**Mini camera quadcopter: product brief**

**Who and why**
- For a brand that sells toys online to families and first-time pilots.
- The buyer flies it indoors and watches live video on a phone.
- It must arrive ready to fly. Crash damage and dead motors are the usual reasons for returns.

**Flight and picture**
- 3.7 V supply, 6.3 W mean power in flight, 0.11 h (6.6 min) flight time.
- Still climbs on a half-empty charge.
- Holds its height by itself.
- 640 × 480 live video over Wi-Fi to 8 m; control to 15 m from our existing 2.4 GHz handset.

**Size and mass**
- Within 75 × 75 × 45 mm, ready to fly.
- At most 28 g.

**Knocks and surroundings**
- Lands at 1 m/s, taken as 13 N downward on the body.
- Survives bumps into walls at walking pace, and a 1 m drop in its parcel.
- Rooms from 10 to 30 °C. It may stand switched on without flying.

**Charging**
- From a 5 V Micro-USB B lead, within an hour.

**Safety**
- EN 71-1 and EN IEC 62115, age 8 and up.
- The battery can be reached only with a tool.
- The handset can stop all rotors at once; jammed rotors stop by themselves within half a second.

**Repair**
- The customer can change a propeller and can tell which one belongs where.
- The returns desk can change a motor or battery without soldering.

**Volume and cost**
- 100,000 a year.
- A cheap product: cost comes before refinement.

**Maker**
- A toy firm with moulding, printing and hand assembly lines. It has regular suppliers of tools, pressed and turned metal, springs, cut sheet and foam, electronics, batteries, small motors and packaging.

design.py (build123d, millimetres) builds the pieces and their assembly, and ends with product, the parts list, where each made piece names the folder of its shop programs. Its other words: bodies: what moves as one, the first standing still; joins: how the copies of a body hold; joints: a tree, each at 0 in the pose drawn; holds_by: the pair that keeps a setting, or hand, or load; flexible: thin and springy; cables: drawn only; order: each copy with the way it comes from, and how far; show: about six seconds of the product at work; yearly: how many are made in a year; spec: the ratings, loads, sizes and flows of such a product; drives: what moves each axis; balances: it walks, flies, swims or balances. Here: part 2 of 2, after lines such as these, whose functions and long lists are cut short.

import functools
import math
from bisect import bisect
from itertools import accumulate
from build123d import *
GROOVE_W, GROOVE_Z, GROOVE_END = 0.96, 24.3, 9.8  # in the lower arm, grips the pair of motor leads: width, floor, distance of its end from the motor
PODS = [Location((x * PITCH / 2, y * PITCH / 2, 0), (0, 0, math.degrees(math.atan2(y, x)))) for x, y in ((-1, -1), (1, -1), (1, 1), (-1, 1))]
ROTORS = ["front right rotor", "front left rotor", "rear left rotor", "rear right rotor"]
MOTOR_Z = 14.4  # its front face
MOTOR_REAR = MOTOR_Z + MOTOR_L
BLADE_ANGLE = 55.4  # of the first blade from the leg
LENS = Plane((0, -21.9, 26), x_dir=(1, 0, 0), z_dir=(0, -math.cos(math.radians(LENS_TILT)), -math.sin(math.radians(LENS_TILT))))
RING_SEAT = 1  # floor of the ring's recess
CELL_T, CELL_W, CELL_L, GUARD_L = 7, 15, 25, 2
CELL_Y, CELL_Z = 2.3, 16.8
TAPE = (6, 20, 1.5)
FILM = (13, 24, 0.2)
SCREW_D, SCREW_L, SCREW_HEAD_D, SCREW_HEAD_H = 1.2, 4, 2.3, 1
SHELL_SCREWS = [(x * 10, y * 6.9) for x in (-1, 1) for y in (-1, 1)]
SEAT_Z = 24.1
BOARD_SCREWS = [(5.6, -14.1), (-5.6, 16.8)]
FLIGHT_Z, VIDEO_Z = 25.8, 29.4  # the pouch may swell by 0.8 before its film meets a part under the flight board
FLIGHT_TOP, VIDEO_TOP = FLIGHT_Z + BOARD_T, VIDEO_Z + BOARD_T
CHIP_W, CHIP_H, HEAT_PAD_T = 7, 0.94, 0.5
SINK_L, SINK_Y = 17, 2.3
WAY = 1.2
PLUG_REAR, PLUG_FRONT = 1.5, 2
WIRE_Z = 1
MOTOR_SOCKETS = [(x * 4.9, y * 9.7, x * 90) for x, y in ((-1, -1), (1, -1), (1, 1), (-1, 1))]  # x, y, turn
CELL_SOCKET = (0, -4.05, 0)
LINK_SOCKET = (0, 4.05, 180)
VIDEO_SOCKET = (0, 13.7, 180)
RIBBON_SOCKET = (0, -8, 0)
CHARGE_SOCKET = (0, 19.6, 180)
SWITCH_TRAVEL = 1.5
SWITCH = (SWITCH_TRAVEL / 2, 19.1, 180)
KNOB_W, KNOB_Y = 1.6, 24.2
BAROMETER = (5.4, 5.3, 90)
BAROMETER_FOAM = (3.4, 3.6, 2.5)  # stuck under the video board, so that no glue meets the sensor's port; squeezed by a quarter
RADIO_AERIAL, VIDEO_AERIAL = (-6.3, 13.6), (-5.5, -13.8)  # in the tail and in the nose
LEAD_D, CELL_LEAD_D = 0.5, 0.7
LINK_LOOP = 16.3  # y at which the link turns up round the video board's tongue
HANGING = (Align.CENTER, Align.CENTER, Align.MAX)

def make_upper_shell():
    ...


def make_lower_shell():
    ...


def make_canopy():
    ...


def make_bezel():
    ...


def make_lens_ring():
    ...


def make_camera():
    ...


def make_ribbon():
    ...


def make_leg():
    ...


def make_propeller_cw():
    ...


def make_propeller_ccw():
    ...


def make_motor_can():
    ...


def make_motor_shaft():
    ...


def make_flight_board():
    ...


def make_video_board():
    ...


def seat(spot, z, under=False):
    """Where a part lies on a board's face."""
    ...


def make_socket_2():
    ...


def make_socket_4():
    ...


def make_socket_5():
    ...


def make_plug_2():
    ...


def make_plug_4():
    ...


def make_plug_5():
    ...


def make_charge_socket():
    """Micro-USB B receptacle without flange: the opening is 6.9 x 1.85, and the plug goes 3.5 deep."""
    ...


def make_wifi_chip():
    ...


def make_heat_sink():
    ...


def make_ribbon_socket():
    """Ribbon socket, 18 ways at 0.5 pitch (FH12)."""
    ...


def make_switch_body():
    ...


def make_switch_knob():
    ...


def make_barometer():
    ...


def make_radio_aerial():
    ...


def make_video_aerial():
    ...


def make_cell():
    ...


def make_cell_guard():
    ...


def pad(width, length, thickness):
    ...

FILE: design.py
def make_cell_tape():
    return pad(*TAPE)


def make_insulator():
    return pad(*FILM)


def make_heat_pad():
    return pad(CHIP_W, CHIP_W, HEAT_PAD_T)


def make_barometer_foam():
    return pad(*BAROMETER_FOAM)


def make_screw():
    with BuildPart() as part:
        with BuildSketch(Plane.XZ):
            Polygon((0, -SCREW_L), (0.1, -SCREW_L), (SCREW_D / 2, 0.95 - SCREW_L), (SCREW_D / 2, 0), (SCREW_HEAD_D / 2, 0), (SCREW_HEAD_D / 2, 0.58), (0.75, SCREW_HEAD_H), (0, SCREW_HEAD_H), align=None)
        revolve(axis=Axis.Z)
        with Locations((0, 0, SCREW_HEAD_H)), PolarLocations(0, 2, 0, 180):  # cross recess
            Box(1.2, 0.3, 0.6, align=HANGING, mode=Mode.SUBTRACT)
    return part.part


if __name__ == "__main__":
    motors = [pod * Location((0, 0, MOTOR_Z), (180, 0, 0)) for pod in PODS]
    cell = Location((0, CELL_Y, CELL_Z))
    can, shaft, leg, screw = make_motor_can(), make_motor_shaft(), make_leg(), make_screw()
    clockwise, anticlockwise = make_propeller_cw(), make_propeller_ccw()
    assembly = Compound(children=[
        Location((0, 0, 0)) * make_lower_shell(),  # Lower shell-1
        Location((0, 0, 0)) * make_upper_shell(),  # Upper shell-1
        Location((0, 0, 0)) * make_canopy(),  # Canopy-1
        Location(LENS) * make_bezel(),  # Bezel-1
        Location(LENS.offset(RING_SEAT)) * make_lens_ring(),  # Lens ring-1
        Location(LENS) * make_camera(),  # Camera module-1
        Location((0, 0, 0)) * make_ribbon(),  # Camera ribbon-1
        *[pod * leg for pod in PODS],  # Leg
        *[place * can for place in motors],  # Motor can
        *[place * shaft for place in motors],  # Motor shaft
        *[pod * Rot(0, 0, BLADE_ANGLE) * clockwise for pod in PODS[::2]],  # Propeller CW
        *[pod * Rot(0, 0, -BLADE_ANGLE) * anticlockwise for pod in PODS[1::2]],  # Propeller CCW
        cell * Pos(0, 0, -TAPE[2]) * make_cell_tape(),  # Cell tape-1
        cell * make_cell(),  # Cell-1
        cell * make_cell_guard(),  # Cell protection-1
        cell * Pos(0, 0, CELL_T) * make_insulator(),  # Insulator-1
        Location((0, 0, FLIGHT_Z)) * make_flight_board(),  # Flight board-1
        *[seat(spot, FLIGHT_TOP) * make_socket_2() for spot in MOTOR_SOCKETS],  # Motor socket
        *[seat(spot, FLIGHT_TOP) * make_plug_2() for spot in MOTOR_SOCKETS],  # Motor plug
        seat(CELL_SOCKET, FLIGHT_TOP) * make_socket_5(),  # Cell socket-1
        seat(CELL_SOCKET, FLIGHT_TOP) * make_plug_5(),  # Cell plug-1
        seat(LINK_SOCKET, FLIGHT_TOP) * make_socket_4(),  # Link socket-1
        seat(LINK_SOCKET, FLIGHT_TOP) * make_plug_4(),  # Link plug-1
        seat(CHARGE_SOCKET, FLIGHT_Z, under=True) * make_charge_socket(),  # Charge socket-1
        seat(SWITCH, FLIGHT_TOP) * make_switch_body(),  # Switch body-1
        seat(SWITCH, FLIGHT_TOP) * make_switch_knob(),  # Switch knob-1
        seat(BAROMETER, FLIGHT_TOP) * make_barometer(),  # Barometer-1
        Location((*BAROMETER[:2], VIDEO_Z - BAROMETER_FOAM[2])) * make_barometer_foam(),  # Barometer foam-1
        Location((*RADIO_AERIAL, FLIGHT_TOP)) * make_radio_aerial(),  # Radio aerial-1
        Location((0, 0, VIDEO_Z)) * make_video_board(),  # Video board-1
        Location((0, 0, VIDEO_TOP)) * make_wifi_chip(),  # Wi-Fi chip-1
        Location((0, 0, VIDEO_TOP + CHIP_H)) * make_heat_pad(),  # Heat pad-1
        Location((0, SINK_Y, VIDEO_TOP + CHIP_H + HEAT_PAD_T)) * make_heat_sink(),  # Heat sink-1
        seat(VIDEO_SOCKET, VIDEO_TOP) * make_socket_4(),  # Link socket-2
        seat(VIDEO_SOCKET, VIDEO_TOP) * make_plug_4(),  # Link plug-2
        seat(RIBBON_SOCKET, VIDEO_TOP) * make_ribbon_socket(),  # Ribbon socket-1
        Location((*VIDEO_AERIAL, VIDEO_TOP)) * make_video_aerial(),  # Video aerial-1
        *[Location((x, y, FLIGHT_TOP)) * screw for x, y in BOARD_SCREWS],  # Board screw
        *[Location((x, y, SEAT_Z), (180, 0, 0)) * screw for x, y in SHELL_SCREWS],  # Shell screw
    ])


def way(place, point, heading):
    """A point of a cable and its heading there, given in a part's own coordinates."""
    origin = (place * Pos(*point)).position
    return ["frame", [round(v, 3) for v in origin], [round(v, 3) for v in ((place * Pos(*(Vector(point) + heading))).position - origin).normalized()]]


def motor_lead(k, side, colour):
    """From the end cap over the can's rim, down its side, along the groove in the lower arm and up to the plug."""
    pod, y, cap, floor = PODS[k], side * LEAD_D / 2, MOTOR_REAR - 0.4, GROOVE_Z + 0.3
    return {"d": LEAD_D, "finish": colour + " plastic", "through": [
        way(pod, (-0.3, y, cap), (0, 0, 1)), way(pod, (-1.87, y, cap + 1.57), (-1, 0, 0)), way(pod, (-3.44, y, cap), (0, 0, -1)),
        way(pod, (-3.44, y, floor + 1.6), (0, 0, -1)), way(pod, (-5.04, y, floor), (-1, 0, 0)), way(pod, (-7.4, y, floor), (-1, 0, 0)), way(pod, (-9.6, y, floor + 1.1), (-1, 0, 1.1)),
        way(seat(MOTOR_SOCKETS[k], FLIGHT_TOP), (side * WAY / 2, -PLUG_FRONT, WIRE_Z), (0, 1, 0))]}


def cell_lead(pin, colour):
    """From the protection board round the flight board's front edge to the plug: two leads for each pole, the thermistor's between them."""
    x, y, high, radius = (pin - 2) * WAY, CELL_Y - CELL_L / 2 - GUARD_L, FLIGHT_TOP + WIRE_Z, 3
    return {"d": CELL_LEAD_D, "finish": colour + " plastic", "through": [
        way(Pos(), (x, y, high - 2 * radius), (0, -1, 0)), way(Pos(), (x, y - radius, high - radius), (0, 0, 1)), way(Pos(), (x, y, high), (0, 1, 0)),
        way(seat(CELL_SOCKET, FLIGHT_TOP), (x, -PLUG_FRONT, WIRE_Z), (0, 1, 0))]}


def link_lead(pin, colour):
    """From the flight board aft and up round the video board's tongue. Its upper plug goes in behind the canopy, once the nose is seated."""
    x, low, high = (1.5 - pin) * WAY, FLIGHT_TOP + WIRE_Z, VIDEO_TOP + WIRE_Z
    radius = (high - low) / 2
    return {"d": LEAD_D, "finish": colour + " plastic", "through": [
        way(Pos(), (x, LINK_SOCKET[1] + PLUG_FRONT, low), (0, 1, 0)), way(Pos(), (x, LINK_LOOP, low), (0, 1, 0)), way(Pos(), (x, LINK_LOOP + radius, low + radius), (0, 0, 1)),
        way(Pos(), (x, LINK_LOOP, high), (0, -1, 0)), way(Pos(), (x, VIDEO_SOCKET[1] + PLUG_FRONT, high), (0, -1, 0))]}


def copies(name, count):
    return [f"{name}-{k + 1}" for k in range(count)]


def put(names, side=(0, 0, 1), travel=20):
    return {"put": names, "from": list(side), "travel": travel}


NAVY, BLUE = "#14387f plastic", "#1fa8ff plastic"
MOTOR = "coreless motor 6 x 14, shaft 0.8, 3.7 V, 50000 rpm"  # two are bought for each way of turning; they are alike outside and listed as one
CELL = "lithium polymer pouch cell 701525, 3.7 V, 200 mAh, 20 C and 40 C for 10 s, charge rating 1.5 C, with protection board (overcharge, deep discharge, 8 A cut-out) and 10 k thermistor"
CAMERA = "camera module 8 x 8, 640 x 480 JPEG at 30 frames/s, 2.8 V, with lens and 18-way ribbon"
SLIDE_SWITCH = "slide switch SPDT, surface mount, 6.7 x 2.6, knob 3.5 long, 1.5 mm travel, 0.3 A"
PROPELLERS = ["Propeller CW-1", "Propeller CCW-1", "Propeller CW-2", "Propeller CCW-2"]
SPIN = [-1, 1, -1, 1]  # seen from above, anticlockwise is positive
FORWARD, DOWN = tuple(LENS.z_dir), (0, 0, -1)
SOCKETS = copies("Motor socket", 4) + ["Cell socket-1", "Link socket-1"]
PLUGS = copies("Motor plug", 4) + ["Cell plug-1", "Link plug-1"]

product = {
    "name": "Mini camera quadcopter",
    "yearly": 100000,
    "pieces": {
        "Lower shell": {"folder": "lower_shell", "material": "ABS", "finish": NAVY},
        "Upper shell": {"folder": "upper_shell", "material": "ABS", "finish": NAVY},
        "Canopy": {"folder": "canopy", "material": "ABS", "finish": BLUE},
        "Bezel": {"folder": "bezel", "material": "ABS", "finish": "#a4f028 plastic"},
        "Lens ring": {"folder": "lens_ring", "material": "ABS", "finish": "#b9babd plastic"},
        "Leg": {"folder": "leg", "material": "PP", "finish": "#1c3c7c plastic"},
        "Propeller CW": {"folder": "propeller_cw", "material": "PP", "finish": BLUE},
        "Propeller CCW": {"folder": "propeller_ccw", "material": "PP", "finish": BLUE},
        "Flight board": {"folder": "flight_board", "material": "FR4", "finish": "green solder mask"},
        "Video board": {"folder": "video_board", "material": "FR4", "finish": "green solder mask"},
        "Cell tape": {"folder": "cell_tape", "material": "foam", "finish": "white foam"},
        "Barometer foam": {"folder": "barometer_foam", "material": "foam", "finish": "black foam"},
        "Insulator": {"folder": "insulator", "material": "PET", "finish": "clear"},
        "Heat sink": {"folder": "heat_sink", "material": "aluminium 1050-H14", "finish": "aluminium"},
        "Heat pad": {"bought": "thermal tape 7 x 7 x 0.5, adhesive on both faces, 1.5 W/mK", "material": "filled acrylic", "finish": "white plastic", "grams": 0.04},
        "Wi-Fi chip": {"bought": "Wi-Fi chip ESP32-PICO-D4, 7 x 7, 3.3 V, 0.55 W", "material": "epoxy", "finish": "black plastic", "grams": 0.12},
        "Motor can": {"bought": MOTOR, "material": "steel, nickel plated", "finish": "nickel", "grams": 1.6},
        "Motor shaft": {"bought": MOTOR, "material": "stainless steel", "finish": "steel", "grams": 0.087},
        "Cell": {"bought": CELL, "material": "foil pouch, lithium polymer", "finish": "silver foil", "grams": 5},
        "Cell protection": {"bought": CELL, "material": "circuit board under polyimide tape", "finish": "yellow tape", "grams": 0.5},
        "Camera module": {"bought": CAMERA, "material": "PC", "finish": "black plastic", "grams": 0.4},
        "Camera ribbon": {"bought": CAMERA, "material": "polyimide and copper", "finish": "#c8802a plastic", "grams": 0.05, "flexible": True},
        "Switch body": {"bought": SLIDE_SWITCH, "material": "zinc steel", "finish": "zinc steel", "grams": 0.07},
        "Switch knob": {"bought": SLIDE_SWITCH, "material": "pom", "finish": "#4a4a4a plastic", "grams": 0.01},
        "Motor socket": {"bought": "board socket, 2 ways, 1.2 pitch, keyed, 3 A", "material": "PA6", "finish": "black plastic", "grams": 0.04},
        "Motor plug": {"bought": "crimp plug, 2 ways, 1.2 pitch, keyed, 30 AWG", "material": "PA6", "finish": "white plastic", "grams": 0.02},
        "Cell socket": {"bought": "board socket, 5 ways, 1.2 pitch, keyed, 2.5 A a contact", "material": "PA6", "finish": "black plastic", "grams": 0.07},
        "Cell plug": {"bought": "crimp plug, 5 ways, 1.2 pitch, keyed, 28 AWG", "material": "PA6", "finish": "red plastic", "grams": 0.05},
        "Link socket": {"bought": "board socket, 4 ways, 1.2 pitch, keyed, 2 A", "material": "PA6", "finish": "black plastic", "grams": 0.06},
        "Link plug": {"bought": "crimp plug, 4 ways, 1.2 pitch, keyed, 30 AWG", "material": "PA6", "finish": "white plastic", "grams": 0.04},
        "Charge socket": {"bought": "Micro-USB B socket, surface mount, 1.8 A, 10000 matings", "material": "stainless steel", "finish": "steel", "grams": 0.2},
        "Ribbon socket": {"bought": "ribbon socket, 18 ways, 0.5 pitch", "material": "PA6", "finish": "#e6dcc0 plastic", "grams": 0.2},
        "Barometer": {"bought": "pressure sensor BMP280, 3 V", "material": "steel", "finish": "steel", "grams": 0.01},
        "Radio aerial": {"bought": "wire aerial 2.4 GHz, 27 long", "material": "copper wire in pvc", "finish": "black plastic", "grams": 0.03, "flexible": True},
        "Video aerial": {"bought": "wire aerial 2.4 GHz, 26 long", "material": "copper wire in pvc", "finish": "grey plastic", "grams": 0.03, "flexible": True},
        "Board screw": {"bought": "TAPPING 1.2x4"},
        "Shell screw": {"bought": "TAPPING 1.2x4", "finish": "blackened steel"},
    },
    "bodies": {"frame": ["Lower shell-1"], **{rotor: [f"Motor shaft-{k + 1}", PROPELLERS[k]] for k, rotor in enumerate(ROTORS)}, "knob": ["Switch knob-1"]},
    "joins": [
        *[[can, "Lower shell-1", "press"] for can in copies("Motor can", 4)],
        *[[blades, shaft, "press"] for blades, shaft in zip(PROPELLERS, copies("Motor shaft", 4))],
        *[[leg, can, "press"] for leg, can in zip(copies("Leg", 4), copies("Motor can", 4))],
        ["Canopy-1", "Upper shell-1", "press"],  # the shell screws draw its crush ribs onto the canopy
        ["Video board-1", "Canopy-1", "press"],  # under the crush ribs in the rails' grooves
        ["Heat pad-1", "Wi-Fi chip-1", "glue"], ["Heat sink-1", "Heat pad-1", "glue"],
        ["Bezel-1", "Canopy-1", "glue"], ["Lens ring-1", "Bezel-1", "glue"], ["Camera module-1", "Bezel-1", "glue"],
        ["Cell tape-1", "Lower shell-1", "glue"], ["Cell-1", "Cell tape-1", "glue"], ["Insulator-1", "Cell-1", "glue"], ["Barometer foam-1", "Video board-1", "glue"],
        *[[part, "Flight board-1", "solder"] for part in SOCKETS + ["Charge socket-1", "Switch body-1", "Barometer-1", "Radio aerial-1"]],
        *[[part, "Video board-1", "solder"] for part in ("Wi-Fi chip-1", "Link socket-2", "Ribbon socket-1", "Video aerial-1")],
        *[[a, b, "press"] for a, b in zip(PLUGS + ["Link plug-2"], SOCKETS + ["Link socket-2"])],  # held by their friction latches
        ["Camera ribbon-1", "Ribbon socket-1", "press"],  # it slides in freely and the socket's flip lock clamps it
    ],
    "joints": [
        *[{"name": rotor, "type": "hinge", "on": "frame", "moves": rotor, "at": [pod.position.X, pod.position.Y, MOTOR_Z], "axis": [0, 0, 1]} for rotor, pod in zip(ROTORS, PODS)],
        {"name": "power switch", "type": "slide", "on": "frame", "moves": "knob", "at": [0, KNOB_Y - 1, FLIGHT_TOP + 0.7], "axis": [1, 0, 0], "range": [0, SWITCH_TRAVEL],
         "holds_by": ["Switch knob-1", "Switch body-1"]},  # by the switch's own detent
    ],
    # Direct drive, 0.69 mN m per A and 1.7 ohm: 1.5 mN m at stall. With its propeller it gives 0.5 mN m at 0.8 A and 32,000 rpm,
    # and the four lift about 42 g at 3.7 V, or 33 g on a half-empty cell. In hover they run at about 25,000 rpm.
    "drives": [{"joint": rotor, "by": [f"Motor can-{k + 1}", f"Motor shaft-{k + 1}"], "rated": 0.0005, "peak": 0.0015, "speed": 192000, "brake": False} for k, rotor in enumerate(ROTORS)],
    "balances": True,
    # Rails
    #   VBAT 3.7 V, 1.8 A in hover and 3.5 A at full throttle: cell (4 A, 8 A for 10 s), protection board, two 28 AWG leads and two contacts a pole at plug J1.
    #     Four stalled motors on a full cell of 0.2 ohm would take 6.7 A in all, within its burst rating. The controller ramps them up and holds the sum to 4 A.
    #     The charger U6 feeds it 0.3 A from the Micro-USB socket J7, only while the thermistor in the cell reads 3 to 45 C, and a front lamp is lit until it is full.
    #   VSYS 3.7 V: VBAT through the P-MOSFET Q5, which the slide switch SW1 turns on. Off cuts motors, radio and video alike.
    #   2.8 V, 40 mA: regulator U5 on the flight board, for controller U1, gyroscope U2, barometer U3, radio U4 and two lamps.
    #   3.3 V, 280 mA peak: boost converter U2 (3.6 V from a VSYS of 2.4 V up) and regulator U4 on the video board, for the Wi-Fi chip and the camera's 2.8 V regulator U3.
    # Loads
    #   Motors 1 to 4, 0.8 A each and 2.2 A stalled: low-side MOSFETs Q1 to Q4 with flyback diodes and gate pull-downs, plugs J2 to J5, a 30 AWG pair through each arm.
    #     U1 reads each motor's current on its 50 milliohm shunt, and cuts all four when one takes, for 0.2 s, over 1.3 times a free propeller's current
    #     at that pulse width and VSYS: one or more propellers are jammed.
    #   Wi-Fi chip, 0.55 W at 10 dBm: its heat goes to the ground plane and the heat sink, in the air that the rotors draw from the tail slots to the belly slots.
    #     The two aerials stand in nose and tail, 27 apart; the handset's radio hops outside the Wi-Fi channel, which U1 is told over the link.
    #   Gyroscope and barometer: I2C on the flight board. Camera: 18-way ribbon to the video board. Link J6: VSYS, ground and a serial pair.
    #   Stop: the handset's stop key reaches U1 by radio, and its firmware takes all four gates low. There are no brakes and no encoders.
    "cables": [
        *[motor_lead(k, side, colour) for k in range(4) for side, colour in zip((-1, 1), (("red", "blue"), ("white", "black"))[k % 2])],
        *[cell_lead(pin, colour) for pin, colour in enumerate(("red", "red", "yellow", "black", "black"))],
        *[link_lead(pin, colour) for pin, colour in enumerate(("red", "black", "yellow", "white"))],
    ],
    "order": [
        {"put": ["Lower shell-1"]},
        put(["Cell tape-1"]), put(["Cell-1", "Cell protection-1"]), put(["Insulator-1"]),
        *[put([can, shaft], travel=22) for can, shaft in zip(copies("Motor can", 4), copies("Motor shaft", 4))],
        put(copies("Leg", 4), travel=32),
        {"group": "flight controller", "steps": [
            {"put": ["Flight board-1"]}, put(SOCKETS + ["Barometer-1"], travel=5), put(["Switch body-1", "Switch knob-1"], travel=5), put(["Charge socket-1"], DOWN, 5),
            put(["Radio aerial-1"], travel=5)]},
        put(["@flight controller"], travel=14), put(copies("Board screw", 2), travel=10), put(PLUGS, travel=8),
        {"group": "video", "steps": [
            {"put": ["Video board-1"]}, put(["Wi-Fi chip-1", "Link socket-2", "Ribbon socket-1"], travel=8), put(["Heat pad-1"], travel=5), put(["Heat sink-1"], travel=5),
            put(["Barometer foam-1"], DOWN, 5), put(["Camera module-1", "Camera ribbon-1"], (0, -1, 0), 6), put(["Video aerial-1"], travel=14)]},
        {"group": "nose", "steps": [
            {"put": ["Canopy-1"]}, put(["Bezel-1"], FORWARD, 8), put(["Lens ring-1"], FORWARD, 5), put(["@video"], (0, 1, 0), 36)]},
        put(["@nose"], travel=22), put(["Link plug-2"], travel=8),
        put(["Upper shell-1"], travel=16), put(copies("Shell screw", 4), DOWN, 14), put(PROPELLERS, DOWN, 16),
    ],
    "show": [
        {"move": {"power switch": SWITCH_TRAVEL}, "seconds": 0.6},
        {"move": {rotor: way_round * 720 for rotor, way_round in zip(ROTORS, SPIN)}, "light": True, "seconds": 1.2},
        {"move": {rotor: way_round * 2520 for rotor, way_round in zip(ROTORS, SPIN)}, "seconds": 2, "steady": True},
        {"move": {rotor: way_round * 3600 + 360 for rotor, way_round in zip(ROTORS, SPIN)}, "seconds": 1.2, "steady": True},
        {"move": {rotor: way_round * 3960 + 360 for rotor, way_round in zip(ROTORS, SPIN)}, "seconds": 0.8},
        {"move": {"power switch": 0}, "light": False, "seconds": 0.5},
    ],
    "spec": {"size": [72.8, 72.8, 38], "grams": 24.1, "volts": 3.7, "watts": 6.6, "run_hours": 0.11,
             "loads": [{"on": "Upper shell-1", "newtons": 13, "way": list(DOWN)}]},  # a landing at 1 m/s
}
